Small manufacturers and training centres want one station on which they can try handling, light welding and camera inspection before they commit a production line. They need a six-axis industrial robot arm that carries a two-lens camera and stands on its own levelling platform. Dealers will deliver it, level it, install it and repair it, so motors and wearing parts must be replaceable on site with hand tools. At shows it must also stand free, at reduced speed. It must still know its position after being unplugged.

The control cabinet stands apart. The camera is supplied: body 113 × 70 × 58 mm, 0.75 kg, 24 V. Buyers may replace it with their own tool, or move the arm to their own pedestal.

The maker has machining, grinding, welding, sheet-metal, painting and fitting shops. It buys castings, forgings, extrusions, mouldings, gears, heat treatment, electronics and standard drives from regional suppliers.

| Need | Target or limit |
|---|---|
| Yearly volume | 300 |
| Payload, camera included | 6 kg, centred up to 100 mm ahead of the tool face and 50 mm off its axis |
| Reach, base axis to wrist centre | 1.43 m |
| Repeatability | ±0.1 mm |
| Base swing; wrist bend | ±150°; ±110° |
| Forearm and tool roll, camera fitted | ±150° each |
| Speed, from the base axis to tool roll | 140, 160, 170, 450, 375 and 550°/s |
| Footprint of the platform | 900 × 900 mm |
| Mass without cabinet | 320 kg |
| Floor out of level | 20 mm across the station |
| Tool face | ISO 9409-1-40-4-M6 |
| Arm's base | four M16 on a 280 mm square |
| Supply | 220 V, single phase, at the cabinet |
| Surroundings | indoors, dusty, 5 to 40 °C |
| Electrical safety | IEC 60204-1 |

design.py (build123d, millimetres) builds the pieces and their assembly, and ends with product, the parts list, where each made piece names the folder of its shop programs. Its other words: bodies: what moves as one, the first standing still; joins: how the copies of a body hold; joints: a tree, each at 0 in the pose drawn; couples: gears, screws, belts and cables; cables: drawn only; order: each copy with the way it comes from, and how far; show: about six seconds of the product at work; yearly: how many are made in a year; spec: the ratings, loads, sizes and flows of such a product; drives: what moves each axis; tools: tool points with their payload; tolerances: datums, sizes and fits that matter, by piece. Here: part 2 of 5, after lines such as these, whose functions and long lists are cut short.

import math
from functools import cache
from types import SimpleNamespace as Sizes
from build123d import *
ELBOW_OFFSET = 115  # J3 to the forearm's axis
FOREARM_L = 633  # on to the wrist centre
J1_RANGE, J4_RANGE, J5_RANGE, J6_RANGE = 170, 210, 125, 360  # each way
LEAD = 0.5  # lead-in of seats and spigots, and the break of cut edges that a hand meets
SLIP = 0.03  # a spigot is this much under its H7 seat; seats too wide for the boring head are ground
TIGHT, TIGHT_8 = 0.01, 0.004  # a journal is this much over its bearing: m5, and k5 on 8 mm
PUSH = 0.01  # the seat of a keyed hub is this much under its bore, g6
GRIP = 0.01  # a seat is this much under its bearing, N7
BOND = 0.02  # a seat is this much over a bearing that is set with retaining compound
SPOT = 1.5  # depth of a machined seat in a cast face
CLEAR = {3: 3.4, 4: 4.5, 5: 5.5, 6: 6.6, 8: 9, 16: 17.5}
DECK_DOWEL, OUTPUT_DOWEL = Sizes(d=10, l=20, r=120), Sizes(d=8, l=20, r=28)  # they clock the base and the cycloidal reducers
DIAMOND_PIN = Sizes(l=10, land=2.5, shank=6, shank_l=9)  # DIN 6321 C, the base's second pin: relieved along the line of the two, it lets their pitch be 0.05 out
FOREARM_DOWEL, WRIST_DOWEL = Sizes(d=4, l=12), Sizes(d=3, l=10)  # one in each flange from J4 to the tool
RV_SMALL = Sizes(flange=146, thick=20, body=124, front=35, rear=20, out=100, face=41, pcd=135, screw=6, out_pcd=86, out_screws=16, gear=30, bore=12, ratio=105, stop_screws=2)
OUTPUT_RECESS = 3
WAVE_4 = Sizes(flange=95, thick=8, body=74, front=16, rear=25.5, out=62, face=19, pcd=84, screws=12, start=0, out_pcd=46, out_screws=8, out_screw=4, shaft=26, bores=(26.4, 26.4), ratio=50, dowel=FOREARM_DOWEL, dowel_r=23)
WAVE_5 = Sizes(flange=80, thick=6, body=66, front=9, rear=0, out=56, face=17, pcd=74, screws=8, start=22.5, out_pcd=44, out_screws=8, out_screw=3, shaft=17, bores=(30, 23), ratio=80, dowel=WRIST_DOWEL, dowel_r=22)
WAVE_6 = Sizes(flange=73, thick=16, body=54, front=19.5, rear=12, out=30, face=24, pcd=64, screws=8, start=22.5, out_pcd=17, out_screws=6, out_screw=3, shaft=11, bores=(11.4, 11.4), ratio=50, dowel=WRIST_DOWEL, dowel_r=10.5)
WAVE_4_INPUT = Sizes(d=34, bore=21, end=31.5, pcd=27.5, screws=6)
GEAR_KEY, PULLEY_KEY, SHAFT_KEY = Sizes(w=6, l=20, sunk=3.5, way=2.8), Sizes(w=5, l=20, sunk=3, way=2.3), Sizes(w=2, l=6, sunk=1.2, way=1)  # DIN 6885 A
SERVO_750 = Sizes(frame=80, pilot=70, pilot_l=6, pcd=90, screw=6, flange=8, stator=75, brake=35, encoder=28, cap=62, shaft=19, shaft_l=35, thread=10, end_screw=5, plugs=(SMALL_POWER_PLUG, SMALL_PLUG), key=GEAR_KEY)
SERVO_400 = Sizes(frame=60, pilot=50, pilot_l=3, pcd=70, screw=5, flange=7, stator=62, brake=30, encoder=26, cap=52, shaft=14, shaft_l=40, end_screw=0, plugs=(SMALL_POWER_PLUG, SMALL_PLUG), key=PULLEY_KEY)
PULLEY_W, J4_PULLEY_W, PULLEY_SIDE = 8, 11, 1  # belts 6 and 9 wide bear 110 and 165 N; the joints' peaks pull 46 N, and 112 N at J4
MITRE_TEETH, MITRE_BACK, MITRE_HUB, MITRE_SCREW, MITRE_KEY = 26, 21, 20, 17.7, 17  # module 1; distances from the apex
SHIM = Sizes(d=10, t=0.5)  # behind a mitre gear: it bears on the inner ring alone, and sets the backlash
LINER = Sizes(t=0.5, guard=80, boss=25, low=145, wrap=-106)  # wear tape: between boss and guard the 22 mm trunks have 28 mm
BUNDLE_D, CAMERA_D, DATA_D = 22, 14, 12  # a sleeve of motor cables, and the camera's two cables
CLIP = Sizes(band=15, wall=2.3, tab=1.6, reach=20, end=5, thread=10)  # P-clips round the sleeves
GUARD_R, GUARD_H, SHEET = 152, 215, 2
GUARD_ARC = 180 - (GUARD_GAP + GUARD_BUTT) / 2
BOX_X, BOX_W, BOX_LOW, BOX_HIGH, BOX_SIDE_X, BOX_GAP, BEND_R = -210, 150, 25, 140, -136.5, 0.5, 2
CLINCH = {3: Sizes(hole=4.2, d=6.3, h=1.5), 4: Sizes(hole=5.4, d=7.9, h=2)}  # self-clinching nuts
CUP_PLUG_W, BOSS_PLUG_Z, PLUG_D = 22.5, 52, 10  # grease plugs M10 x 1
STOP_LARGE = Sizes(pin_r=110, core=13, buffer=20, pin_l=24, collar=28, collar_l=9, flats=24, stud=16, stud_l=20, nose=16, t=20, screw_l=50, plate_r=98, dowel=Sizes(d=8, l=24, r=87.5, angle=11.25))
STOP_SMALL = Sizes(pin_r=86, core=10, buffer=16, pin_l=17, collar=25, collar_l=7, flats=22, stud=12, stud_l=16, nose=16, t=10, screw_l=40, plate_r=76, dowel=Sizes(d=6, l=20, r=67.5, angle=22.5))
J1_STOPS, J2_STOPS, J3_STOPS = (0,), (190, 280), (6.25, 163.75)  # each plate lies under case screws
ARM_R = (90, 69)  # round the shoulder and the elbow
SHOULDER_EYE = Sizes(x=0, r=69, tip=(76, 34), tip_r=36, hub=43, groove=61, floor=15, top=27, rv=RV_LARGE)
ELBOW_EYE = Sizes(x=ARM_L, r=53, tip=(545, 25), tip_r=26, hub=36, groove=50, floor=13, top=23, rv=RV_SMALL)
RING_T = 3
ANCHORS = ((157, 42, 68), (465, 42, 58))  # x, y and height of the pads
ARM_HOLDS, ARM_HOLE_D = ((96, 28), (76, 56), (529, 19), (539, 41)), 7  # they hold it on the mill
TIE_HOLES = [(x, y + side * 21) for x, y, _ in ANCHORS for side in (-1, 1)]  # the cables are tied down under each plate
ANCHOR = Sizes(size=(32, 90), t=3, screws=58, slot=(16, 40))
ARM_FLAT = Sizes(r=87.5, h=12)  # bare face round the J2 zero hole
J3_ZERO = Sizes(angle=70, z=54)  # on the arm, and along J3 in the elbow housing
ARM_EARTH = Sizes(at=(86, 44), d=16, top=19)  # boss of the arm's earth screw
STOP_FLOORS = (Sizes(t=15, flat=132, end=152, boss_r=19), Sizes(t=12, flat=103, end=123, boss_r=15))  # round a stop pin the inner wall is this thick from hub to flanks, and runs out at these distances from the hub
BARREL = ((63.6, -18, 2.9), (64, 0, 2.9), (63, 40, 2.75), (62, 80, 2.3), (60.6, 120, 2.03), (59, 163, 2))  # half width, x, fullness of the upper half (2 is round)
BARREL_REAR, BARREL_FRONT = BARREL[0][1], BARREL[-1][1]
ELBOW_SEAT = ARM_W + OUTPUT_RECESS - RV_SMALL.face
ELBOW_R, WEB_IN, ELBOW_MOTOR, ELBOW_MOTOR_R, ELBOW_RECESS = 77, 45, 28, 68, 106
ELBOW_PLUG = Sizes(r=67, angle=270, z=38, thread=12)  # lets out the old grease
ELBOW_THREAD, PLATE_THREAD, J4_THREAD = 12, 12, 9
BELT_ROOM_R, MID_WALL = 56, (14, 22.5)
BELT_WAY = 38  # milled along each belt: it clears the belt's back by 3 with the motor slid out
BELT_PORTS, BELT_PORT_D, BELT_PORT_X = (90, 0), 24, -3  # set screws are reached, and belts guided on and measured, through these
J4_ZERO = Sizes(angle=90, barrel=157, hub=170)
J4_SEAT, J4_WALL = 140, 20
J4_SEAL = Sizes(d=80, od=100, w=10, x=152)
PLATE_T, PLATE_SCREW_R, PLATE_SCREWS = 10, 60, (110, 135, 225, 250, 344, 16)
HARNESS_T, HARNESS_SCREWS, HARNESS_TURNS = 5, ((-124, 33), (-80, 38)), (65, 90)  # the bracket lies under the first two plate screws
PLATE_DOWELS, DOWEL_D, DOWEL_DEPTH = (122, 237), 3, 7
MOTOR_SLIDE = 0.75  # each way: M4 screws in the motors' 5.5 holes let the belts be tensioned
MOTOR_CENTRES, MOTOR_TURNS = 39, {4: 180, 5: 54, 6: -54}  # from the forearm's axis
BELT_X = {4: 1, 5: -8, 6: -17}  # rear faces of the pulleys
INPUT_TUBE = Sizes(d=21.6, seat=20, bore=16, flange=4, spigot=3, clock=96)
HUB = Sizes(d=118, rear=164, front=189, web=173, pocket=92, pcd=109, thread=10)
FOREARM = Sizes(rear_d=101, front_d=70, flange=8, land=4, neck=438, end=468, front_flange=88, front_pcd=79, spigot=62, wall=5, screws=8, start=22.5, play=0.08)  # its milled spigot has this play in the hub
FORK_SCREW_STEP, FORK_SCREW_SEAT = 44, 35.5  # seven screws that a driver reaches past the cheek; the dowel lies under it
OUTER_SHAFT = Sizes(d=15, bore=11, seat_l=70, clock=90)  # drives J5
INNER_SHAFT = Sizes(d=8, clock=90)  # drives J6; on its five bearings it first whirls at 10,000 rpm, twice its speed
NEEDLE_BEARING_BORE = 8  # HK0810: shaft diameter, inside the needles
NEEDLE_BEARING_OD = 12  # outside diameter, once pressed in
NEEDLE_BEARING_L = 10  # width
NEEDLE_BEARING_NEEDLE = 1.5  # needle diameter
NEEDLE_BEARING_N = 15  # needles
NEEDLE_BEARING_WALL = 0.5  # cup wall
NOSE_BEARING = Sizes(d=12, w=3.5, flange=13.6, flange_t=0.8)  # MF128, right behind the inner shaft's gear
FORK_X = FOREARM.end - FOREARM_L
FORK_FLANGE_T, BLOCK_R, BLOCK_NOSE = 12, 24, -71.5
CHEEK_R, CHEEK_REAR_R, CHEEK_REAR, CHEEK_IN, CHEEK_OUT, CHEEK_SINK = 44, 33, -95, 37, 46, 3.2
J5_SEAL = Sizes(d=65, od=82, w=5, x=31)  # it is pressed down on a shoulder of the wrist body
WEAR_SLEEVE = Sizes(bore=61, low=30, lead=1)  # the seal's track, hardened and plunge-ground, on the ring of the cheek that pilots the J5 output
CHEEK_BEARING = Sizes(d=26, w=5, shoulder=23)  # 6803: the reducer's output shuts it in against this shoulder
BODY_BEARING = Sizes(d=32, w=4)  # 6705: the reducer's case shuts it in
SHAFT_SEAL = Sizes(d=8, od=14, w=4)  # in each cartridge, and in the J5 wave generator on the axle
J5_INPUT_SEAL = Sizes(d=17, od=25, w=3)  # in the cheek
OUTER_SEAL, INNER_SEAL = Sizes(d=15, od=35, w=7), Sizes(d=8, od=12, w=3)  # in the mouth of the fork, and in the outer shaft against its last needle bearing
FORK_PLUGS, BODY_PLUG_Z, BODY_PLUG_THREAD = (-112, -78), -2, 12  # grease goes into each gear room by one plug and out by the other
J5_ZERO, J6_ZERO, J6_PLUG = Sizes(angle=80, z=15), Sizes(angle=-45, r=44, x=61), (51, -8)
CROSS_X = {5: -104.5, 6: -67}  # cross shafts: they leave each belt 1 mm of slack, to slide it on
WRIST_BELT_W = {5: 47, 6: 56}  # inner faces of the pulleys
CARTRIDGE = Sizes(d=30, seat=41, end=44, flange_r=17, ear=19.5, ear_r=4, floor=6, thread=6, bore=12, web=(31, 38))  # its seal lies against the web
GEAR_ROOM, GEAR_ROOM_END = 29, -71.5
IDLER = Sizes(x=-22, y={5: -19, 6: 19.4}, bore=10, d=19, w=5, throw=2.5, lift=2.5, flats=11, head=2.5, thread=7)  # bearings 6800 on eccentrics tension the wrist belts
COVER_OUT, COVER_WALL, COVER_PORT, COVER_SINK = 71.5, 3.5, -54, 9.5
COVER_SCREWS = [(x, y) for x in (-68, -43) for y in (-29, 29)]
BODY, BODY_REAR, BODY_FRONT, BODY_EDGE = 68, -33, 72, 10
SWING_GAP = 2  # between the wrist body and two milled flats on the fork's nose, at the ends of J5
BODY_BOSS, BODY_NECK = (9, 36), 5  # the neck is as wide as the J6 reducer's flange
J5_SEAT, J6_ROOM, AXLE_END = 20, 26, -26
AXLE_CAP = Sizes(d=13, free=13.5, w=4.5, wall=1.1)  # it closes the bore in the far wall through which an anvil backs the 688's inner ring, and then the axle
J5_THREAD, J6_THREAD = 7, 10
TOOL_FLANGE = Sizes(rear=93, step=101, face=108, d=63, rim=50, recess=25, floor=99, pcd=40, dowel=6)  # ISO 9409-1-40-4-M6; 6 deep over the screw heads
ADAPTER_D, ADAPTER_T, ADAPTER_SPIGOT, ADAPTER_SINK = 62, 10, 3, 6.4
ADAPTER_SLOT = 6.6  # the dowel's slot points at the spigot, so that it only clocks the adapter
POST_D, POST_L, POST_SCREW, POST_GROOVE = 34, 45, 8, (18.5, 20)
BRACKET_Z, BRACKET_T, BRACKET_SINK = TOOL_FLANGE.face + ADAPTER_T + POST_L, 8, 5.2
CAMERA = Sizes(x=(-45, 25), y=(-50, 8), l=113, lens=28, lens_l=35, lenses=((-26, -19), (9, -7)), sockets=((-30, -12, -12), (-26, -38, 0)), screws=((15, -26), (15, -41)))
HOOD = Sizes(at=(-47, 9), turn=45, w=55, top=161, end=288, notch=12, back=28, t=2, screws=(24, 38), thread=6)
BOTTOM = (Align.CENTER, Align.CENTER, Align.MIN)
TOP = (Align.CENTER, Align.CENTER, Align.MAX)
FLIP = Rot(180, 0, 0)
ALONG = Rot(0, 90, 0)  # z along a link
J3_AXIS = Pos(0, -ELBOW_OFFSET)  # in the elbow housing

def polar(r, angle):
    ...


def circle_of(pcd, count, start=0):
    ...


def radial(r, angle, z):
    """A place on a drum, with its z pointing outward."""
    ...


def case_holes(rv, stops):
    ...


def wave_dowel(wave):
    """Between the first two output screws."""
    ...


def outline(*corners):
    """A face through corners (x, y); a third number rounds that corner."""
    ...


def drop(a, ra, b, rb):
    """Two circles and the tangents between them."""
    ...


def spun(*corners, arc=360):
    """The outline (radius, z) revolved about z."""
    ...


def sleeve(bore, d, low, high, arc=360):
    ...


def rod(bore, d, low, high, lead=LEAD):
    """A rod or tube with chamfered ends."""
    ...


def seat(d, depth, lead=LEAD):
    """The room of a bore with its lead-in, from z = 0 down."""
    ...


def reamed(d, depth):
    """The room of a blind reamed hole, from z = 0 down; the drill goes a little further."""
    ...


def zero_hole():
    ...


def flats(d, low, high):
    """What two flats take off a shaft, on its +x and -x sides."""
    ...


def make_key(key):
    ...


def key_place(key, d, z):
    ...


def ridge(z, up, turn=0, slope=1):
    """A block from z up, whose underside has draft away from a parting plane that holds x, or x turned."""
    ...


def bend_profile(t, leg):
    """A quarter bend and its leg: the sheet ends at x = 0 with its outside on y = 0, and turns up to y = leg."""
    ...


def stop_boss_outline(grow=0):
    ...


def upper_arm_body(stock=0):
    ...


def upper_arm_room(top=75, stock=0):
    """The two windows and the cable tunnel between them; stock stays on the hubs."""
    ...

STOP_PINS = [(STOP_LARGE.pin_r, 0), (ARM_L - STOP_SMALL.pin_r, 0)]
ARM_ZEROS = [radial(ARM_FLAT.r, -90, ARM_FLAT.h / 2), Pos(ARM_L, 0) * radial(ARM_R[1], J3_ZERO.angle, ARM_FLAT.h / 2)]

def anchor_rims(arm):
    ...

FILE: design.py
def make_upper_arm():
    """The cored edges round its windows are fettled."""
    with BuildPart() as arm:
        add(upper_arm_body())
        chamfer([edge for rim in anchor_rims(arm) for edge in rim.edges()], LEAD)
        add(upper_arm_room(), mode=Mode.SUBTRACT)
        for eye in (SHOULDER_EYE, ELBOW_EYE):
            with Locations((eye.x, 0)):
                add(spun((eye.hub, eye.floor), (eye.groove, eye.floor), (eye.groove, eye.top), (eye.hub - LEAD, eye.top), (eye.hub, eye.top - LEAD)), mode=Mode.SUBTRACT)
                with Locations(FLIP):
                    add(seat(eye.rv.out, OUTPUT_RECESS), mode=Mode.SUBTRACT)
                with PolarLocations(eye.rv.out_pcd / 2, eye.rv.out_screws):
                    Hole(CLEAR[eye.rv.screw] / 2, eye.top)
                Hole(PLUG_D / 2, eye.top)
                with Locations(Pos(OUTPUT_DOWEL.r, 0, OUTPUT_RECESS) * FLIP):
                    add(reamed(OUTPUT_DOWEL.d + SLIP, OUTPUT_DOWEL.l / 2 + 1), mode=Mode.SUBTRACT)
        for place, stop in zip(STOP_PINS, (STOP_LARGE, STOP_SMALL)):
            with Locations(place):
                Hole(stop.stud / 2, stop.stud_l)
        with Locations(ARM_EARTH.at):
            Hole(5 / 2, ARM_EARTH.top)
        with Locations((0, -ARM_FLAT.r)):
            Box(ARM_R[0] - 30, 10, ARM_FLAT.h, align=(Align.CENTER, Align.MAX, Align.MIN), mode=Mode.SUBTRACT)
        chamfer(arm.faces().sort_by(Axis.Z)[0].outer_wire().edges(), LEAD)
        with Locations(*ARM_ZEROS):
            add(zero_hole(), mode=Mode.SUBTRACT)
        with Locations(*ARM_HOLDS, *TIE_HOLES), Locations(FLIP):
            add(seat(ARM_HOLE_D, STOP_FLOORS[0].t), mode=Mode.SUBTRACT)
        for x, y, top in ANCHORS:
            with BuildSketch(Plane.XY.offset(top)):
                with Locations((x, y)):
                    SlotOverall(*ANCHOR.slot[::-1], rotation=90)
                    with GridLocations(0, ANCHOR.screws, 1, 2):
                        Circle(5 / 2)
            extrude(amount=-18, mode=Mode.SUBTRACT)
    return arm.part


def pressure_ring(eye):
    with BuildPart() as ring:
        with BuildSketch():
            Circle(eye.groove - 0.3)
            Circle(eye.hub + 0.3, mode=Mode.SUBTRACT)
            with PolarLocations(eye.rv.out_pcd / 2, eye.rv.out_screws):
                Circle(CLEAR[eye.rv.screw] / 2, mode=Mode.SUBTRACT)
        extrude(amount=RING_T)
    return ring.part


def make_shoulder_ring():
    return pressure_ring(SHOULDER_EYE)


def make_elbow_ring():
    return pressure_ring(ELBOW_EYE)


def make_anchor_plate():
    with BuildPart() as plate:
        with BuildSketch():
            SlotOverall(*ANCHOR.size[::-1], rotation=90)
            with GridLocations(0, ANCHOR.screws, 1, 2):
                Circle(CLEAR[5] / 2, mode=Mode.SUBTRACT)
        extrude(amount=ANCHOR.t)
    return plate.part


# ================================================================ elbow
MOTORS = {axis: polar(MOTOR_CENTRES, turn) for axis, turn in MOTOR_TURNS.items()}
PLATE_HOLES = [polar(PLATE_SCREW_R, angle) for angle in PLATE_SCREWS]
DOWEL_HOLES = [polar(PLATE_SCREW_R, angle) for angle in PLATE_DOWELS]
PORTS = [radial(BARREL[1][0], angle, BELT_PORT_X) for angle in BELT_PORTS]
ELBOW_ZEROS = [J3_AXIS * radial(ELBOW_R, J3_ZERO.angle + 90, J3_ZERO.z), ALONG * radial(BARREL[-1][0], J4_ZERO.angle, J4_ZERO.barrel)]
MOTOR_OPENING = BELT_WAY  # passes the pulley, and stays inside the barrel's end, so that the plate shuts the belt room all round
PILOT_RECESS = Sizes(d=SERVO_400.pilot + 2 * MOTOR_SLIDE + 0.5, depth=SERVO_400.pilot_l + 1)  # the motor's pilot slides in it
MOTOR_HOLES = {  # the J5 and J6 motors have three screws each: the fourth would lie in the tail bearing's seat
    axis: [(x + u, y + v) for u, v in circle_of(SERVO_400.pcd, 4, 45) if math.hypot(x + u, y + v) > 16] for axis, (x, y) in MOTORS.items()
}


def plate_outline(grow=0):
    """The barrel's end, with an ear for each motor screw that lies outside it."""
    with BuildSketch() as face:
        r = BARREL[0][0] + 1 + grow
        add(outline((-r, 0), (r, 0), (r, r, 46 + grow), (-r, r, 46 + grow)))
        Circle(r)
        with Locations(*MOTORS.values()):
            RectangleRounded(SERVO_400.frame + 1 + 2 * grow, SERVO_400.frame + 1 + 2 * grow, 6 + grow)
    return face.sketch


def barrel_section(half, x, fullness):
    points = [polar(1, 15 * k) for k in range(24)]
    reach = [half / (y**fullness + abs(z) ** fullness) ** (1 / fullness) if y > 0 else half for y, z in points]
    return Face(Wire(Edge.make_spline([Vector(x, y * r, z * r) for (y, z), r in zip(points, reach)], periodic=True, parameters=list(range(25)))))


@cache
def elbow_body():
    """Barrel, web and J3 boss, parted across the forearm through J3."""
    y = -ELBOW_OFFSET
    with BuildPart() as web:
        with BuildSketch():
            with BuildLine():
                rear, front = Vector(0, y) + polar(ELBOW_R, 152), Vector(0, y) + polar(ELBOW_R, -38)
                ThreePointArc(rear, (0, y - ELBOW_R), front)
                FilletPolyline(front, (130, -73), (157, -52), (158, 0), radius=25)
                Polyline((158, 0), (-17, 0), (-30, -12), rear)
            make_face()
        extrude(amount=70)
        with BuildSketch(Plane.XZ):
            with BuildLine():
                ThreePointArc((165, 55), (75, 61), (0, 63.4))
                Polyline((0, 63.4), (-90, 61.8), (-90, WEB_IN + 1.6), (0, WEB_IN), (165, WEB_IN + 2.9), (165, 55))
            make_face()
        extrude(amount=200, both=True, mode=Mode.INTERSECT)
        fillet([e for e in web.edges() if e.center().X > 0 and e.center().Y < -20 and e.bounding_box().size.X > 0.3], 3)
    with BuildPart() as boss:
        add(spun((0, ELBOW_MOTOR - 4), (ELBOW_MOTOR_R - 3, ELBOW_MOTOR - 4), (ELBOW_MOTOR_R + 2, WEB_IN + 5), (ELBOW_R - 4, WEB_IN + 5), (ELBOW_R - 4, ELBOW_SEAT), (0, ELBOW_SEAT)))
        add(ridge(ELBOW_MOTOR - 2.2, 80, 90), mode=Mode.INTERSECT)
    with BuildPart() as housing:
        loft([barrel_section(*row) for row in BARREL[:2]])
        loft([barrel_section(*row) for row in BARREL[1:]])
        add(web.part)
        inner = [f for f in housing.faces().filter_by(GeomType.PLANE) if f.normal_at().Z < -0.99]
        fillet([e for f in inner for e in f.edges().filter_by(GeomType.BSPLINE) if e.center().Y > -58], 6)
        add(J3_AXIS * boss.part)
    return housing.part


def elbow_rooms():
    """The cored rooms of the belts and of the J4 input tube, along z."""
    wall = J4_SEAT - J4_WALL
    belts = spun((0, BARREL_REAR - 5), (BELT_ROOM_R, BARREL_REAR - 5), (BELT_ROOM_R, MID_WALL[0] - SPOT, 3), (0, MID_WALL[0] - SPOT))
    return belts, spun((0, MID_WALL[1]), (BELT_ROOM_R, MID_WALL[1], 5), (BELT_ROOM_R - 3, wall, 8), (0, wall))


def belt_way(turn):
    with BuildSketch(Plane(ALONG * Pos(0, 0, BARREL_REAR))) as face:
        with Locations(polar(MOTOR_CENTRES / 2, turn)):
            SlotCenterToCenter(MOTOR_CENTRES, BELT_WAY, rotation=turn)
    return face.sketch


def make_elbow_housing():
    rv, servo = RV_SMALL, SERVO_750
    with BuildPart() as housing:
        add(elbow_body())
        with Locations(ALONG):
            add(elbow_rooms(), mode=Mode.SUBTRACT)
            with Locations(*PORTS):
                Hole(BELT_PORT_D / 2, 11)
            with Locations(Pos(0, 0, MID_WALL[0]) * FLIP):
                add(seat(32 - GRIP, MID_WALL[1] - MID_WALL[0] + 1), mode=Mode.SUBTRACT)  # bearing 6804, bored with the reducer's seat
            with Locations((0, 0, BARREL_REAR)), Locations(*PLATE_HOLES):
                Hole(4 / 2, PLATE_THREAD)
            with Locations((0, 0, BARREL_REAR)), Locations(*DOWEL_HOLES):
                add(FLIP * reamed(DOWEL_D - GRIP, DOWEL_DEPTH), mode=Mode.SUBTRACT)
            with Locations((0, 0, BARREL_FRONT)):
                add(seat(J4_SEAL.od, BARREL_FRONT - J4_SEAL.x), mode=Mode.SUBTRACT)
                Hole(WAVE_4.flange / 2 + 1, BARREL_FRONT - J4_SEAT)
            with Locations((0, 0, J4_SEAT)):
                add(seat(WAVE_4.body, J4_WALL + 1), mode=Mode.SUBTRACT)
                with PolarLocations(WAVE_4.pcd / 2, WAVE_4.screws):
                    Hole(3 / 2, J4_THREAD)
        extrude(ALONG * Pos(0, 0, BARREL_REAR) * plate_outline(1), 70, dir=(-1, 0, 0), mode=Mode.SUBTRACT)
        for turn in MOTOR_TURNS.values():
            extrude(belt_way(turn), MID_WALL[0] - BARREL_REAR, dir=(1, 0, 0), mode=Mode.SUBTRACT)
        with Locations(*ELBOW_ZEROS):
            add(zero_hole(), mode=Mode.SUBTRACT)
        with Locations(J3_AXIS):
            with Locations((0, 0, ELBOW_SEAT)):
                add(seat(rv.body, rv.rear + 1), mode=Mode.SUBTRACT)
                with Locations(*case_holes(rv, J3_STOPS)):
                    Hole(rv.screw / 2, ELBOW_THREAD)
            with Locations(Pos(0, 0, ELBOW_MOTOR) * FLIP):
                Cylinder(ELBOW_RECESS / 2, 4, align=BOTTOM, mode=Mode.SUBTRACT)
                add(seat(servo.pilot, 20), mode=Mode.SUBTRACT)
                with PolarLocations(servo.pcd / 2, 4, 45):
                    Hole(servo.screw / 2, servo.thread)
            with Locations(radial(ELBOW_PLUG.r, ELBOW_PLUG.angle, ELBOW_PLUG.z)):  # grease way
                Hole(PLUG_D / 2, ELBOW_PLUG.thread)
                Hole(9 / 2, ELBOW_PLUG.r - servo.pilot / 2 + 2)
    return housing.part


def make_motor_plate():
    with BuildPart() as plate:
        extrude(plate_outline(), PLATE_T)
        with Locations(*PLATE_HOLES):
            Hole(CLEAR[4] / 2)
        with Locations(*DOWEL_HOLES):
            Hole((DOWEL_D + SLIP) / 2)
        with Locations(*MOTORS.values()), Locations(FLIP):
            CounterBoreHole(MOTOR_OPENING / 2, PILOT_RECESS.d / 2, PILOT_RECESS.depth)
        with Locations(*[hole for holes in MOTOR_HOLES.values() for hole in holes]):
            Hole(4 / 2)
        with Locations((0, 0, PLATE_T)):
            add(seat(16 - GRIP, 5), mode=Mode.SUBTRACT)  # bearing 688: it takes the pull of the J5 and J6 belts off the long shafts
            Hole(13 / 2, 6.5)
    return plate.part


def make_harness_bracket():
    """Its clips take the weight and the flexing of the harness off the motors' plugs."""
    with BuildPart() as bracket:
        with BuildSketch():
            add(outline((-13, 64, 5), (-13, 47, 5), (-36, 32, 8), (-70, 32, 8), (-76, 28, 8), (-134, 23, 6), (-134, 46, 6), (-50, 56, 20)))
            with Locations(*PLATE_HOLES[:2]):
                Circle(CLEAR[4] / 2, mode=Mode.SUBTRACT)
            with Locations(*HARNESS_SCREWS):
                Circle(5 / 2, mode=Mode.SUBTRACT)
        extrude(amount=HARNESS_T)
    return bracket.part


INPUT_END = J4_SEAT - WAVE_4_INPUT.end


def make_input_tube():
    t, rear, shoulder, flange = INPUT_TUBE, BELT_X[4], MID_WALL[0] + 7, INPUT_END - INPUT_TUBE.flange
    spigot, journal = (WAVE_4_INPUT.bore - SLIP) / 2, (t.seat + TIGHT) / 2
    with BuildPart() as tube:
        add(spun((t.bore / 2, rear), (journal - LEAD, rear), (journal, rear + LEAD), (journal, shoulder), (t.d / 2, shoulder), (t.d / 2, flange), (WAVE_4_INPUT.d / 2, flange),
                 (WAVE_4_INPUT.d / 2, INPUT_END), (spigot, INPUT_END), (spigot, INPUT_END + t.spigot - LEAD), (spigot - LEAD, INPUT_END + t.spigot), (t.bore / 2, INPUT_END + t.spigot)))
        with Locations((0, 0, INPUT_END)), PolarLocations(WAVE_4_INPUT.pcd / 2, WAVE_4_INPUT.screws):
            Hole(CLEAR[3] / 2, t.flange)
        add(flats(t.seat, rear, rear + J4_PULLEY_W), mode=Mode.SUBTRACT)
    return tube.part


# ================================================================ forearm
J4_FACE = J4_SEAT + WAVE_4.face
HUB_DOWEL, FORK_DOWEL = (HUB.pcd / 2, 0), (-FOREARM.front_pcd / 2, 0)
FORK_SCREWS = [polar(FOREARM.front_pcd / 2, k * FORK_SCREW_STEP) for k in range(-3, 4)]
HUB_ZERO = radial(HUB.d / 2, J4_ZERO.angle, J4_ZERO.hub)


def make_forearm_hub():
    rear, neck, r = J4_SEAL.x - 1, J4_SEAL.d / 2, HUB.d / 2
    with BuildPart() as hub:
        add(spun((0, rear), (neck - 1, rear), (neck, rear + 2), (neck, HUB.rear), (r - LEAD, HUB.rear), (r, HUB.rear + LEAD), (r, HUB.front - 1), (r - 1, HUB.front), (0, HUB.front)))
        with Locations(Pos(0, 0, rear) * FLIP):
            Hole(WAVE_4.body / 2 + 0.5, J4_FACE - 2 - rear)
        with Locations(Pos(0, 0, J4_FACE - 2) * FLIP):
            add(seat(WAVE_4.out, 2), mode=Mode.SUBTRACT)
            Hole(WAVE_4.shaft / 2 + 1, 4)
        with Locations((0, 0, HUB.front)):
            add(seat(HUB.pocket, HUB.front - HUB.web), mode=Mode.SUBTRACT)
            with PolarLocations(HUB.pcd / 2, FOREARM.screws, FOREARM.start):
                Hole(4 / 2, HUB.thread)
            with Locations(HUB_DOWEL):
                add(reamed(FOREARM_DOWEL.d - GRIP, FOREARM_DOWEL.l / 2), mode=Mode.SUBTRACT)
        with Locations((0, 0, HUB.web)):
            add(seat(28 - GRIP, 7), mode=Mode.SUBTRACT)  # bearing 6902
            Hole(25 / 2)
            with PolarLocations(WAVE_4.out_pcd / 2, WAVE_4.out_screws):
                Hole(CLEAR[4] / 2)
            with Locations(wave_dowel(WAVE_4)):
                Hole((FOREARM_DOWEL.d + SLIP) / 2)
        with Locations(HUB_ZERO):
            add(zero_hole(), mode=Mode.SUBTRACT)
    return hub.part


def forearm_room():
    """Radius and z of the cored bore."""
    f = FOREARM
    return [(HUB.pocket / 2 - f.wall, HUB.front - 3), (HUB.pocket / 2 - f.wall, HUB.front + 20), (f.rear_d / 2 - f.wall - 2.5, HUB.front + 45), (f.front_d / 2 - f.wall, f.neck), (f.front_d / 2 - f.wall - 1, f.end - 12), (f.front_d / 2 - f.wall - 1, f.end)]


def make_forearm_tube():
    f, rear, spigot = FOREARM, HUB.front, (HUB.pocket - FOREARM.play) / 2
    with BuildPart() as tube:
        add(spun(*forearm_room()[::-1], (spigot - LEAD, rear - 3), (spigot, rear - 3 + LEAD), (spigot, rear), (HUB.d / 2 - 1, rear), (HUB.d / 2, rear + 1),
                 (HUB.d / 2, rear + f.flange - LEAD), (HUB.d / 2 - LEAD, rear + f.flange), (f.rear_d / 2, rear + f.flange), (f.rear_d / 2, rear + f.flange + f.land), (f.front_d / 2, f.neck), (f.front_d / 2, f.end - f.flange),
                 (f.front_flange / 2 - LEAD, f.end - f.flange), (f.front_flange / 2, f.end - f.flange + LEAD), (f.front_flange / 2, f.end - LEAD), (f.front_flange / 2 - LEAD, f.end)))
        with Locations((0, 0, f.end)):
            add(seat(f.spigot, 4), mode=Mode.SUBTRACT)
            with Locations(*FORK_SCREWS):
                Hole(4 / 2, f.flange)
        with Locations((*HUB_DOWEL, rear), (*FORK_DOWEL, f.end)):
            Hole((FOREARM_DOWEL.d + SLIP) / 2, f.flange)
        with Locations((0, 0, rear)), PolarLocations(HUB.pcd / 2, f.screws, f.start):
            Hole(CLEAR[4] / 2, f.flange)
    return tube.part


MITRE_TOE = 10.5
MITRE_END = MITRE_BACK - SHIM.t
NOSE_BEARING_X = FOREARM_L + CROSS_X[6] - MITRE_BACK - NOSE_BEARING.w
OUTER_ENDS = (BELT_X[5], NOSE_BEARING_X + NOSE_BEARING.w - NOSE_BEARING.flange_t)
OUTER_FLATS = [(OUTER_ENDS[0], OUTER_ENDS[0] + PULLEY_W), (FOREARM_L + CROSS_X[5] - MITRE_BACK, OUTER_ENDS[1])]  # the hubs stop at their ends
OUTER_SEATS = [(OUTER_ENDS[0], OUTER_ENDS[0] + OUTER_SHAFT.seat_l), (OUTER_ENDS[1] - OUTER_SHAFT.seat_l, OUTER_ENDS[1])]
NEEDLES_X = (OUTER_FLATS[0][1], OUTER_SEATS[0][1] - NEEDLE_BEARING_L, OUTER_SEATS[1][0])  # the first carries the J5 belt; the other two shorten the free span
INNER_ENDS = (BARREL_REAR - 5, FOREARM_L + CROSS_X[6] - MITRE_TOE)
INNER_KEYS = (BELT_X[6] + PULLEY_W / 2, FOREARM_L + CROSS_X[6] - MITRE_KEY)
AXLE_ENDS = (AXLE_END, WRIST_BELT_W[6] + PULLEY_W)
AXLE_KEYS = (-MITRE_KEY, WRIST_BELT_W[6] + PULLEY_W / 2)
AXLE_GROOVE = Sizes(d=7.6, w=0.9)  # DIN 471, 8: pushed home, the axle holds its gear and the shim against the 688, which sets the mesh


def keyways(heights):
    return [key_place(SHAFT_KEY, INNER_SHAFT.d, z) * make_key(SHAFT_KEY) for z in heights]


def make_outer_shaft():
    with BuildPart() as tube:
        add(rod(OUTER_SHAFT.bore, OUTER_SHAFT.d, *OUTER_ENDS, lead=0.3))
        add([flats(OUTER_SHAFT.d, *span) for span in OUTER_FLATS], mode=Mode.SUBTRACT)
        with Locations(Pos(0, 0, OUTER_ENDS[0]) * FLIP, Pos(0, 0, OUTER_ENDS[1])):
            add(seat(NEEDLE_BEARING_OD - GRIP, OUTER_SHAFT.seat_l, lead=0.3), mode=Mode.SUBTRACT)
    return tube.part


def make_inner_shaft():
    with BuildPart() as bar:
        add(rod(0, INNER_SHAFT.d, *INNER_ENDS, lead=0.3))
        add(keyways(INNER_KEYS), mode=Mode.SUBTRACT)
    return bar.part


def make_wrist_axle():
    with BuildPart() as bar:
        add(rod(0, INNER_SHAFT.d, *AXLE_ENDS, lead=0.3))
        add(keyways(AXLE_KEYS), mode=Mode.SUBTRACT)
        add(sleeve(AXLE_GROOVE.d, 10, -MITRE_TOE, AXLE_GROOVE.w - MITRE_TOE), mode=Mode.SUBTRACT)
    return bar.part


def cross_keys(pulley):
    return MITRE_KEY, pulley + PULLEY_W / 2


def cross_shaft(pulley):
    """Its collar bears on the cartridge's outer bearing and carries the pulley or the wave generator. The seal's track is hardened."""
    d, end = INNER_SHAFT.d, pulley + PULLEY_W
    with BuildPart() as bar:
        add(rod(0, d - PUSH, MITRE_TOE, end, lead=0.3))
        add(sleeve(0, d + TIGHT_8, MITRE_BACK, CARTRIDGE.end))
        add(sleeve(0, d + 2, CARTRIDGE.end, pulley))
        add(keyways(cross_keys(pulley)), mode=Mode.SUBTRACT)
    return bar.part


def make_short_cross_shaft():
    return cross_shaft(WRIST_BELT_W[5])


def make_long_cross_shaft():
    return cross_shaft(WRIST_BELT_W[6])


# ================================================================ wrist
CARTRIDGE_EARS = [(0, -CARTRIDGE.ear), (0, CARTRIDGE.ear)]
FORK_BEARING = CROSS_X[5] - MITRE_BACK  # front face of the outer shaft's bearing
FORK_SEAL = FORK_X - 3 + OUTER_SEAL.w  # shoulder of its seal
CLIP_GROOVE = Sizes(d=33.7, w=1.3)  # DIN 472, 32
FORK_ZERO = radial(CHEEK_R, J5_ZERO.angle, (CHEEK_IN + CHEEK_OUT) / 2)
BODY_ZEROS = [radial(CHEEK_R + 0.5, J5_ZERO.angle, J5_ZERO.z), ALONG * radial(J6_ZERO.r, J6_ZERO.angle, J6_ZERO.x)]
FORK_PORTS = [Pos(x, 0, -BLOCK_R) * FLIP for x in FORK_PLUGS]
SWING_ENDS = {side: Pos(0, 0, WEAR_SLEEVE.low) * Rot(0, 0, side * J5_RANGE) for side in (-1, 1)}
BODY_PORTS = [radial(BODY / 2, -90, BODY_PLUG_Z), radial(-BODY_REAR, 180, BODY_PLUG_Z)]
AXLE_PORT = Pos(0, 0, -BODY / 2) * FLIP
IDLER_SCREWS = {axis: (IDLER.x - IDLER.throw, y) for axis, y in IDLER.y.items()}
IDLER_H, IDLER_SPACER = IDLER.lift + IDLER.w + IDLER.head, WRIST_BELT_W[6] - WRIST_BELT_W[5]
J6_SCREW_X = WRIST_BELT_W[5] + PULLEY_W / 2
J6_PORTS = [Pos(*J6_PLUG, BODY / 2), Pos(J6_SCREW_X, 0, -BODY / 2) * FLIP]  # grease goes in by one and out by the other, through which a key reaches the wave generator's set screw


def cartridge_flange(grow=0):
    with BuildSketch() as face:
        for ear in CARTRIDGE_EARS:
            add(drop((0, 0), CARTRIDGE.flange_r + grow, ear, CARTRIDGE.ear_r + grow))
    return face.sketch


def cartridge_room(depth):
    """Pocket, seat and screw holes of a cartridge, whose gear's apex is the origin."""
    with BuildPart() as room:
        extrude(Pos(0, 0, CARTRIDGE.seat) * cartridge_flange(0.5), depth, dir=(0, 0, 1))
        with Locations((0, 0, CARTRIDGE.seat)):
            add(seat(CARTRIDGE.d, CARTRIDGE.seat - CARTRIDGE.floor))
            with Locations(*CARTRIDGE_EARS):
                Cylinder(3 / 2, CARTRIDGE.thread, align=TOP)
    return room.part


def make_bearing_cartridge():
    c = CARTRIDGE
    with BuildPart() as cartridge:
        add(rod(0, c.d - SLIP, MITRE_BACK, c.end))
        extrude(Pos(0, 0, c.seat) * cartridge_flange(), c.end - c.seat, dir=(0, 0, 1))
        with Locations(Pos(0, 0, c.end), Pos(0, 0, MITRE_BACK) * FLIP):
            add(seat(16 + BOND, 5), mode=Mode.SUBTRACT)  # bearings 688: only their inner rings are pressed, so that they keep their clearance
        Hole(c.bore / 2)
        add([sleeve(0, SHAFT_SEAL.od, MITRE_BACK, c.web[0]), sleeve(0, SHAFT_SEAL.od, c.web[1], c.end)], mode=Mode.SUBTRACT)
        with Locations(*CARTRIDGE_EARS):
            Hole(CLEAR[3] / 2)
    return cartridge.part


def cheek_outline(inset=0):
    return drop((0, 0), CHEEK_R - inset, (CHEEK_REAR, 0), CHEEK_REAR_R - inset)

@cache
def fork_block():
    """Flange with its stock, neck and gear block with its web to the cheek."""
    r, neck = FOREARM.front_flange / 2, FORK_X + FORK_FLANGE_T + 2
    with BuildPart() as block:
        with Locations(ALONG):
            add(spun((0, FORK_X), (r, FORK_X), (r, neck - 1, 2), (r - 10, neck, 3), (BLOCK_R, neck + 22, 20), (BLOCK_R, BLOCK_NOSE + BLOCK_R - 0.5, BLOCK_R - 1), (0, BLOCK_NOSE + BLOCK_R - 0.5)))
        with BuildSketch():
            with Locations(((CHEEK_REAR - 7 + BLOCK_NOSE) / 2, 0)):
                SlotCenterToCenter(BLOCK_NOSE - CHEEK_REAR + 7, 2 * BLOCK_R + 0.6)
        extrude(amount=CHEEK_IN + 2)
    return block.part


def cheek(stock=0):
    with BuildPart() as plate:
        extrude(cheek_outline(), CHEEK_OUT + stock, dir=(0, 0, 1))
        add(ridge(CHEEK_IN - SPOT, 40), mode=Mode.INTERSECT)
    return plate.part


def make_wrist_fork():
    f = FOREARM
    with BuildPart() as fork:
        add([fork_block(), cheek()])
        with Locations(*SWING_ENDS.values()):
            Box(BODY_FRONT, BODY + 2 * SWING_GAP, BODY, align=(Align.MIN, Align.CENTER, Align.MAX), mode=Mode.SUBTRACT)
        with Locations(ALONG):
            add(rod(0, f.spigot - SLIP, FORK_X - 3, FORK_X + 1))
            with Locations(Pos(0, 0, FORK_X - 3) * FLIP):
                add(seat(OUTER_SEAL.od, OUTER_SEAL.w), mode=Mode.SUBTRACT)
                Hole(GEAR_ROOM / 2, GEAR_ROOM_END - FORK_X + 3)
            with Locations(Pos(0, 0, FORK_SEAL) * FLIP):
                add(seat(32 - GRIP, FORK_BEARING - FORK_SEAL), mode=Mode.SUBTRACT)  # bearing 6002
            add(sleeve(0, CLIP_GROOVE.d, FORK_BEARING - 9 - CLIP_GROOVE.w, FORK_BEARING - 9), mode=Mode.SUBTRACT)
            add(sleeve(2 * FORK_SCREW_SEAT, f.front_flange + 2, FORK_X + FORK_FLANGE_T, FORK_X + FORK_FLANGE_T + 4), mode=Mode.SUBTRACT)
            with Locations((0, 0, FORK_X)), Locations(*FORK_SCREWS):
                Hole(CLEAR[4] / 2, FORK_FLANGE_T)
            with Locations(Pos(*FORK_DOWEL, FORK_X) * FLIP):
                add(reamed(FOREARM_DOWEL.d - GRIP, FOREARM_DOWEL.l / 2), mode=Mode.SUBTRACT)
        with Locations(*FORK_PORTS):
            Hole(PLUG_D / 2, BLOCK_R / 2)
        with Locations(*[(x, 0) for x in CROSS_X.values()]):
            add(cartridge_room(5), mode=Mode.SUBTRACT)
        with Locations(Pos(0, 0, CHEEK_IN) * FLIP):
            Cylinder(CHEEK_R + 2, SPOT, align=BOTTOM, mode=Mode.SUBTRACT)
        add(rod(0, WEAR_SLEEVE.bore - SLIP, WEAR_SLEEVE.low, CHEEK_IN + 1))
        with Locations(Pos(0, 0, WEAR_SLEEVE.low) * FLIP):
            add(seat(WAVE_5.out, CHEEK_IN - WEAR_SLEEVE.low), mode=Mode.SUBTRACT)
        with Locations(Pos(0, 0, CHEEK_IN) * FLIP):
            add(seat(CHEEK_BEARING.d - GRIP, CHEEK_BEARING.w), mode=Mode.SUBTRACT)  # bored with the reducer's pilot
        with Locations(FORK_ZERO):
            add(zero_hole(), mode=Mode.SUBTRACT)
        with Locations((0, 0, CHEEK_OUT)):
            add(seat(J5_INPUT_SEAL.od, J5_INPUT_SEAL.w), mode=Mode.SUBTRACT)
            Hole(CHEEK_BEARING.shoulder / 2, CHEEK_OUT - CHEEK_IN)
            with PolarLocations(WAVE_5.out_pcd / 2, WAVE_5.out_screws):
                CounterBoreHole(CLEAR[3] / 2, 6 / 2, CHEEK_SINK, CHEEK_OUT - CHEEK_IN)
            with Locations(wave_dowel(WAVE_5)):
                Hole((WRIST_DOWEL.d + SLIP) / 2, CHEEK_OUT - CHEEK_IN)
            with Locations(*COVER_SCREWS):
                Hole(4 / 2)
            with Locations(*IDLER_SCREWS.values()):
                Hole(3 / 2, IDLER.thread)
    return fork.part


def make_wear_sleeve():
    """It is set on its ring with retaining compound, which seals it too; its lead-in takes the lip up."""
    s, bore, r = WEAR_SLEEVE, WEAR_SLEEVE.bore / 2, J5_SEAL.d / 2
    with BuildPart() as ring:
        add(spun((bore, s.low), (r - s.lead / 2, s.low), (r, s.low + s.lead), (r, CHEEK_IN), (bore + LEAD, CHEEK_IN), (bore, CHEEK_IN - LEAD)))
    return ring.part


def make_idler_eccentric():
    """A spanner on its head turns it about its screw and holds it while that is tightened. It is drawn at half its stroke: it takes up 0.3 to 2 mm of belt."""
    i = IDLER
    with BuildPart() as eccentric:
        add(rod(0, i.bore + TIGHT, 0, IDLER_H, lead=0.3))
        add(hexagon(i.flats, i.lift + i.w, IDLER_H))
        with Locations((-i.throw, 0)):
            Hole(3.2 / 2)
    return eccentric.part


def cover_room():
    with BuildPart() as room:
        with BuildSketch(Plane.XY.offset(CHEEK_OUT - 2)):
            add(cheek_outline(COVER_WALL + 0.5))
            for x, y in COVER_SCREWS:
                with Locations((x, 1.2 * y)):
                    SlotCenterToCenter(0.4 * abs(y), 12, rotation=90, mode=Mode.SUBTRACT)
        extrude(amount=COVER_OUT - CHEEK_OUT - COVER_WALL + 2, taper=1.5)
    return room.part


def cover_body():
    with BuildPart() as cover:
        extrude(Pos(0, 0, CHEEK_OUT) * cheek_outline(), COVER_OUT - CHEEK_OUT, dir=(0, 0, 1), taper=1.5)
        fillet(cover.edges().group_by(Axis.Z)[-1], 3)
    return cover.part


def make_wrist_cover():
    with BuildPart() as cover:
        add(cover_body())
        add(cover_room(), mode=Mode.SUBTRACT)
        with Locations((0, 0, COVER_OUT)):
            with Locations(*COVER_SCREWS):
                CounterBoreHole(CLEAR[4] / 2, 7.5 / 2, COVER_SINK)
            with Locations((COVER_PORT, 0)):  # the belts' tension is measured through here
                Hole(6 / 2, COVER_WALL + 1)
    return cover.part


@cache
def wrist_casting(stock=0):
    parting, top = BODY_BOSS
    with BuildPart() as body:
        with BuildSketch(Plane.XY.offset(parting)) as plan:
            add(outline((BODY_REAR, -BODY / 2, BODY_EDGE + 4), (BODY_FRONT + 5, -BODY / 2), (BODY_FRONT + 5, BODY / 2), (BODY_REAR, BODY / 2, BODY_EDGE + 4)))
        extrude(amount=BODY / 2 - parting, taper=1)
        extrude(plan.sketch, -BODY / 2 - parting, taper=1)
        fillet([e for e in body.edges().group_by(Axis.Z)[0] + body.edges().group_by(Axis.Z)[-1] if e.center().X < BODY_FRONT], BODY_EDGE)
        split(bisect_by=Plane.YZ.offset(BODY_FRONT + stock), keep=Keep.BOTTOM)
        add(spun((0, parting), (CHEEK_R + 0.6, parting), (CHEEK_R, top + stock), (0, top + stock)))
    return body.part


def make_wrist_body():
    with BuildPart() as body:
        add(wrist_casting())
        with Locations((0, 0, BODY_BOSS[1])):
            add(seat(J5_SEAL.od, BODY_BOSS[1] - J5_SEAL.x), mode=Mode.SUBTRACT)
            Hole(WAVE_5.flange / 2, BODY_BOSS[1] - J5_SEAT)
        with Locations((0, 0, J5_SEAT)):
            add(seat(BODY_BEARING.d - GRIP, BODY_BEARING.w), mode=Mode.SUBTRACT)
            Hole(GEAR_ROOM / 2, J5_SEAT - AXLE_END - 5)
            with PolarLocations(WAVE_5.pcd / 2, WAVE_5.screws, WAVE_5.start):
                Hole(3 / 2, J5_THREAD)
        with Locations((0, 0, AXLE_END + 5)):
            add(seat(16 - GRIP, 5), mode=Mode.SUBTRACT)  # bearing 688
        with Locations(AXLE_PORT):
            add(seat(AXLE_CAP.d, BODY / 2 + AXLE_END), mode=Mode.SUBTRACT)
        with Locations(ALONG):
            add(cartridge_room(6), mode=Mode.SUBTRACT)
            add(sleeve(WAVE_6.flange, 2 * BODY, BODY_FRONT - BODY_NECK, BODY_FRONT), mode=Mode.SUBTRACT)
            with Locations((0, 0, BODY_FRONT)):
                add(seat(WAVE_6.body, J6_ROOM), mode=Mode.SUBTRACT)
                with PolarLocations(WAVE_6.pcd / 2, WAVE_6.screws, WAVE_6.start):
                    Hole(3 / 2, J6_THREAD)
        with Locations(*BODY_PORTS):  # grease ways
            Hole(PLUG_D / 2, BODY_PLUG_THREAD)
            Hole(9 / 2, BODY / 2 - GEAR_ROOM / 2 + 2)
        with Locations(*J6_PORTS):
            Hole(6 / 2, 12)
        with Locations(*BODY_ZEROS):
            add(zero_hole(), mode=Mode.SUBTRACT)
    return body.part


TOOL_SCREWS = circle_of(TOOL_FLANGE.pcd, 4, 45)
TOOL_DOWEL = (TOOL_FLANGE.pcd / 2, 0)
TOOL_ZERO = radial(TOOL_FLANGE.d / 2, J6_ZERO.angle, (TOOL_FLANGE.rear + TOOL_FLANGE.step) / 2)


def make_tool_flange():
    f = TOOL_FLANGE
    with BuildPart() as flange:
        add(rod(0, f.d, f.rear, f.step))
        add(rod(0, f.rim, f.rear + 1, f.face))
        with Locations(Pos(0, 0, f.rear) * FLIP):
            add(seat(WAVE_6.out, BODY_FRONT + WAVE_6.face - f.rear), mode=Mode.SUBTRACT)
        with Locations((0, 0, f.face)):
            add(seat(f.recess, f.face - f.floor), mode=Mode.SUBTRACT)
            with PolarLocations(WAVE_6.out_pcd / 2, WAVE_6.out_screws):
                Hole(CLEAR[3] / 2)
            with Locations(*TOOL_SCREWS, TOOL_DOWEL):
                Hole(6 / 2)
            with Locations(wave_dowel(WAVE_6)):
                Hole((WRIST_DOWEL.d + SLIP) / 2)
        with Locations(TOOL_ZERO):
            add(zero_hole(), mode=Mode.SUBTRACT)
    return flange.part


# ================================================================ camera mount
POST_SCREWS = [(0, -POST_SCREW), (0, POST_SCREW)]
HOOD_FACE = Plane((*HOOD.at, 0), x_dir=(*polar(1, HOOD.turn), 0), z_dir=(*polar(1, HOOD.turn + 90), 0))


def dowel_slot():
    with BuildSketch(Plane.XY.offset(ADAPTER_T)) as face:
        with Locations(TOOL_DOWEL):
            SlotOverall(ADAPTER_SLOT, TOOL_FLANGE.dowel + SLIP)
    return face.sketch


def make_camera_adapter():
    with BuildPart() as adapter:
        add(rod(0, ADAPTER_D, 0, ADAPTER_T))
        add(rod(0, TOOL_FLANGE.recess - SLIP, -ADAPTER_SPIGOT, 1))
        with Locations((0, 0, ADAPTER_T)):
            with Locations(*TOOL_SCREWS):
                CounterBoreHole(CLEAR[6] / 2, 11 / 2, ADAPTER_SINK)
            with Locations(*POST_SCREWS):
                Hole(5 / 2)
        extrude(dowel_slot(), -ADAPTER_T, mode=Mode.SUBTRACT)
    return adapter.part


def make_camera_post():
    with BuildPart() as post:
        add(rod(0, POST_D, 0, POST_L, lead=1))
        add(sleeve(POST_D - 2, POST_D + 2, *POST_GROOVE), mode=Mode.SUBTRACT)
        with Locations(*POST_SCREWS):
            Hole(CLEAR[5] / 2)
    return post.part


def bracket_outline():
    a, b = [tuple(HOOD_FACE.from_local_coords((x, 0, 0)))[:2] for x in (HOOD.screws[0] - 8, HOOD.screws[1] + 8)]
    return outline((*a, 2), (*b, 2), (24, 14, 10), (24, -49, 4), (6, -49, 4), (6, -20, 4), (-18, -16, 6), (-18, 4, 6))


def make_camera_bracket():
    with BuildPart() as bracket:
        extrude(bracket_outline(), BRACKET_T, dir=(0, 0, 1))
        with Locations((0, 0, BRACKET_T)):
            with Locations(*POST_SCREWS):
                CounterBoreHole(CLEAR[5] / 2, 9.5 / 2, BRACKET_SINK)
            with Locations(*CAMERA.screws):
                Hole(CLEAR[4] / 2)
        with Locations(HOOD_FACE), Locations(*[(x, -BRACKET_T / 2) for x in HOOD.screws]):
            Hole(3 / 2, HOOD.thread)
    return bracket.part


def hood_outline():
    h, edge = HOOD, HOOD.w - BEND_R
    return [(0, -h.top - 10), (18, -h.top), (42, -h.top), (edge, -h.top - 14), (edge, -h.end), (0.45 * h.w, h.notch - h.end), (0, -h.end)]


def make_camera_hood():
    h = HOOD
    with BuildPart() as hood:
        with BuildSketch():
            add(outline(*hood_outline()))
            with Locations(*[(x, -BRACKET_Z - BRACKET_T / 2) for x in h.screws]):
                Circle(CLEAR[3] / 2, mode=Mode.SUBTRACT)
        extrude(amount=h.t)
        with BuildSketch(Plane((h.w - BEND_R, -h.end, h.t), x_dir=(1, 0, 0), z_dir=(0, 1, 0))):
            add(bend_profile(h.t, h.back))
        extrude(amount=h.end - h.top - 14)
    return hood.part


# ================================================================ bought parts
HEAD = {3: 5.5, 4: 7, 5: 8.5, 6: 10, 8: 13, 16: 24}
KEY = {3: 2.5, 4: 3, 5: 4, 6: 5, 8: 6, 16: 14}


def hexagon(flats, low, high):
    with BuildPart() as prism:
        with BuildSketch(Plane.XY.offset(low)):
            RegularPolygon(flats / 2, 6, major_radius=False)
        extrude(amount=high - low)
    return prism.part


@cache
def make_cap_screw(d, length):  # ISO 4762
    r, head = d / 2, HEAD[d] / 2
    with BuildPart() as screw:
        add(spun((0, -length), (0.78 * r, -length), (r, 0.12 * d - length), (r, 0), (head, 0), (head, 0.9 * d), (0.9 * head, d), (0, d)))
        add(hexagon(KEY[d], 0.45 * d, d), mode=Mode.SUBTRACT)
    return screw.part


@cache
def make_button_screw(d, length):  # ISO 7380
    r = d / 2
    with BuildPart() as screw:
        add(spun((0, -length), (0.78 * r, -length), (r, 0.12 * d - length), (r, 0), (0.95 * d, 0), (0.95 * d, 0.08 * d), (0.8 * d, 0.33 * d), (0.42 * d, 0.55 * d), (0, 0.55 * d)))
        add(hexagon(0.62 * d, 0.2 * d, d), mode=Mode.SUBTRACT)
    return screw.part


@cache
def make_set_screw(d, length):  # ISO 4026; also the taper plugs, DIN 906
    with BuildPart() as screw:
        add(spun((0, -length), (0.39 * d, -length), (d / 2, 0.12 * d - length), (d / 2, 0), (0, 0)))
        add(hexagon(d / 2, -length / 2, 0), mode=Mode.SUBTRACT)
    return screw.part


def make_collar_plug():  # DIN 908
    with BuildPart() as plug:
        add(spun((0, -8), (PLUG_D / 2, -8), (PLUG_D / 2, 0), (7, 0), (7, 3, 0.6), (0, 3)))
        add(hexagon(5, -2, 3), mode=Mode.SUBTRACT)
    return plug.part


def make_nut(d, flats, h):  # ISO 4032
    r, corner = flats / 2, flats * 7 / 12
    with BuildPart() as nut:
        add(hexagon(flats, 0, h))
        add(spun((d / 2, 0), (r, 0), (corner, h / 10), (corner, 0.9 * h), (r, h), (d / 2, h)), mode=Mode.INTERSECT)
    return nut.part


def make_diamond_pin():
    """From its shoulder; its lands lie on x."""
    p, r = DIAMOND_PIN, DECK_DOWEL.d / 2
    flank = p.land / 2 + r * math.tan(math.radians(30))
    with BuildPart() as pin:
        add(spun((0, 0), (r, 0), (r, p.l - 2.5), (r - 0.7, p.l), (0, p.l)))
        extrude(outline((r, -p.land / 2), (r, p.land / 2), (0, flank), (-r, p.land / 2), (-r, -p.land / 2), (0, -flank)), p.l, dir=(0, 0, 1), mode=Mode.INTERSECT)
        add(rod(0, p.shank + TIGHT, -p.shank_l, 1))
    return pin.part


def make_boss_liner():
    with BuildPart() as tape:
        with BuildSketch(Plane.XY.offset(LINER.low)):
            add(stop_boss_outline(LINER.t))
            add(stop_boss_outline(), mode=Mode.SUBTRACT)
            split(bisect_by=Plane.YZ.offset(LINER.wrap), keep=Keep.BOTTOM)
        extrude(amount=LINER.boss)
    return tape.part


def make_guard_liner():
    return sleeve(2 * (GUARD_R - LINER.t), 2 * GUARD_R, LINER.low, LINER.low + LINER.guard, GUARD_ARC)


def make_standoff(d, flats, length, stud):
    with BuildPart() as standoff:
        add(hexagon(flats, 0, length))
        Cylinder(d / 2, stud, align=TOP)
        with Locations((0, 0, length)):
            Hole(d / 2, 2 * d)
    return standoff.part


def make_clinch_nut(d):
    c = CLINCH[d]
    return spun((d / 2, -0.9), (c.hole / 2, -0.9), (c.hole / 2, 0), (c.d / 2, 0), (c.d / 2, c.h), (d / 2, c.h))


RING_TERMINAL_BARE_HOLE = 5.3  # hole in the palm
RING_TERMINAL_BARE_B = 8.5  # palm width
RING_TERMINAL_BARE_T = 1.7  # palm thickness
RING_TERMINAL_BARE_L = 20  # length overall
RING_TERMINAL_BARE_TUBE = 4.8  # tube diameter
RING_TERMINAL_BARE_INNER = 3.1  # tube bore
RING_TERMINAL_BARE_BARREL = 7  # tube length for the crimp


def make_ring_terminal_bare_lug():
    end = RING_TERMINAL_BARE_L - RING_TERMINAL_BARE_B / 2
    with BuildPart() as lug:
        with BuildSketch():
            Circle(RING_TERMINAL_BARE_B / 2)
            with Locations((RING_TERMINAL_BARE_B / 4, 0)):
                Rectangle(RING_TERMINAL_BARE_B / 2 + 0.2, RING_TERMINAL_BARE_B)
            Circle(RING_TERMINAL_BARE_HOLE / 2, mode=Mode.SUBTRACT)
        extrude(amount=RING_TERMINAL_BARE_T)
        with BuildSketch(Plane.YZ.offset(RING_TERMINAL_BARE_B / 2)):  # the flat palm opens into the tube
            with Locations((0, RING_TERMINAL_BARE_T / 2)):
                RectangleRounded(RING_TERMINAL_BARE_B, RING_TERMINAL_BARE_T, 0.2 * RING_TERMINAL_BARE_T)
        with BuildSketch(Plane.YZ.offset(end - RING_TERMINAL_BARE_BARREL)):
            with Locations((0, RING_TERMINAL_BARE_TUBE / 2)):
                RectangleRounded(RING_TERMINAL_BARE_TUBE, RING_TERMINAL_BARE_TUBE, RING_TERMINAL_BARE_TUBE / 2 - 0.02)  # as good as round
        loft()
        with BuildSketch(Plane.YZ.offset(end - RING_TERMINAL_BARE_BARREL)):
            with Locations((0, RING_TERMINAL_BARE_TUBE / 2)):
                Circle(RING_TERMINAL_BARE_TUBE / 2)
        extrude(amount=RING_TERMINAL_BARE_BARREL)
        with BuildSketch(Plane.YZ.offset(end)):
            with Locations((0, RING_TERMINAL_BARE_TUBE / 2)):
                Circle(RING_TERMINAL_BARE_INNER / 2)
        extrude(amount=-RING_TERMINAL_BARE_BARREL, mode=Mode.SUBTRACT)
        with Locations((end - RING_TERMINAL_BARE_BARREL + 1.3, 0, RING_TERMINAL_BARE_TUBE)):
            Cylinder(0.8, RING_TERMINAL_BARE_TUBE, mode=Mode.SUBTRACT)  # to see that the wire is home
    return lug.part


def make_o_ring(bore, cord):
    with BuildPart() as ring:
        Torus((bore + cord) / 2, cord / 2)
    return ring.part


@cache
def make_inner_ring(bore, d, width):
    r, out = bore / 2, (bore + 0.325 * (d - bore)) / 2
    return spun((r, 0.2), (r + 0.2, 0), (out, 0), (out, width), (r + 0.2, width), (r, width - 0.2))


@cache
def make_outer_ring(bore, d, width):
    return rod(bore + 0.325 * (d - bore) + 0.4, d, 0, width, lead=0.3)


def make_circlip():  # DIN 472, 32
    with BuildPart() as clip:
        with Locations(Rot(0, 0, 15)):
            add(sleeve(27.5, CLIP_GROOVE.d, 0.1, CLIP_GROOVE.w, 330))
    return clip.part


def make_shaft_circlip():  # DIN 471, 8
    with BuildPart() as clip:
        with Locations(Rot(0, 0, 15)):
            add(sleeve(AXLE_GROOVE.d, 10.6, 0, 0.8, 330))
    return clip.part


def make_nose_outer_ring():
    """Its faces are recessed for the seals."""
    b, r = NOSE_BEARING, NOSE_BEARING.d / 2
    neck = b.w - b.flange_t
    return spun((4.85, 0.3), (5.4, 0.3), (5.4, 0), (r - 0.2, 0), (r, 0.2), (r, neck), (b.flange / 2, neck), (b.flange / 2, b.w), (5.4, b.w), (5.4, b.w - 0.3), (4.85, b.w - 0.3))


def make_needle_bearing_cup():
    with BuildPart() as cup:
        Cylinder(NEEDLE_BEARING_OD / 2, NEEDLE_BEARING_L)
        fillet(cup.edges().filter_by(GeomType.CIRCLE), 0.8 * NEEDLE_BEARING_WALL)  # drawn and rolled over
        Cylinder(NEEDLE_BEARING_OD / 2 - NEEDLE_BEARING_WALL, NEEDLE_BEARING_L - 2 * NEEDLE_BEARING_WALL, mode=Mode.SUBTRACT)
        Cylinder(NEEDLE_BEARING_BORE / 2 + 0.2 * NEEDLE_BEARING_NEEDLE, NEEDLE_BEARING_L, mode=Mode.SUBTRACT)  # the lips keep the cage in
    return Pos(0, 0, NEEDLE_BEARING_L / 2) * cup.part


def make_needle_bearing_needles():
    middle, room = (NEEDLE_BEARING_BORE + NEEDLE_BEARING_NEEDLE) / 2, NEEDLE_BEARING_L - 2 * NEEDLE_BEARING_WALL
    with BuildPart() as needles:
        Cylinder(middle + 0.25 * NEEDLE_BEARING_NEEDLE, room - 0.2)  # the cage
        Cylinder(middle - 0.2 * NEEDLE_BEARING_NEEDLE, room, mode=Mode.SUBTRACT)
        with PolarLocations(middle, NEEDLE_BEARING_N):
            Cylinder(NEEDLE_BEARING_NEEDLE / 2 - 0.01, room - 0.4 * NEEDLE_BEARING_NEEDLE - 0.6)
    return Pos(0, 0, NEEDLE_BEARING_L / 2) * needles.part


def make_p_clip():
    """From its screw; the sleeve runs along y."""
    r = BUNDLE_D / 2 + CLIP.wall
    with BuildPart() as clip:
        with BuildSketch(Plane.XZ):
            with Locations((-CLIP.reach, 0)):
                Rectangle(CLIP.reach + CLIP.end, CLIP.tab, align=Align.MIN)
            with Locations((-CLIP.reach, r)):
                Circle(r)
                Circle(BUNDLE_D / 2, mode=Mode.SUBTRACT)
        extrude(amount=CLIP.band / 2, both=True)
        Hole(5.3 / 2)
    return clip.part


def make_serrated_washer():  # DIN 6798 A 4.3, pressed flat
    with BuildPart() as washer:
        add(sleeve(4.3, 8, 0, 0.5))
        with PolarLocations(4, 11):
            Box(1.8, 0.4, 2, mode=Mode.SUBTRACT)
    return washer.part


def make_port_plug():
    """Drawn free: its stem is squeezed in the port."""
    r = BELT_PORT_D / 2
    return spun((0, -6), (r - 0.8, -6), (r + 0.15, -4), (r + 0.15, 0), (r + 1.5, 0), (r + 1.5, 1.5, 1), (0, 1.5))
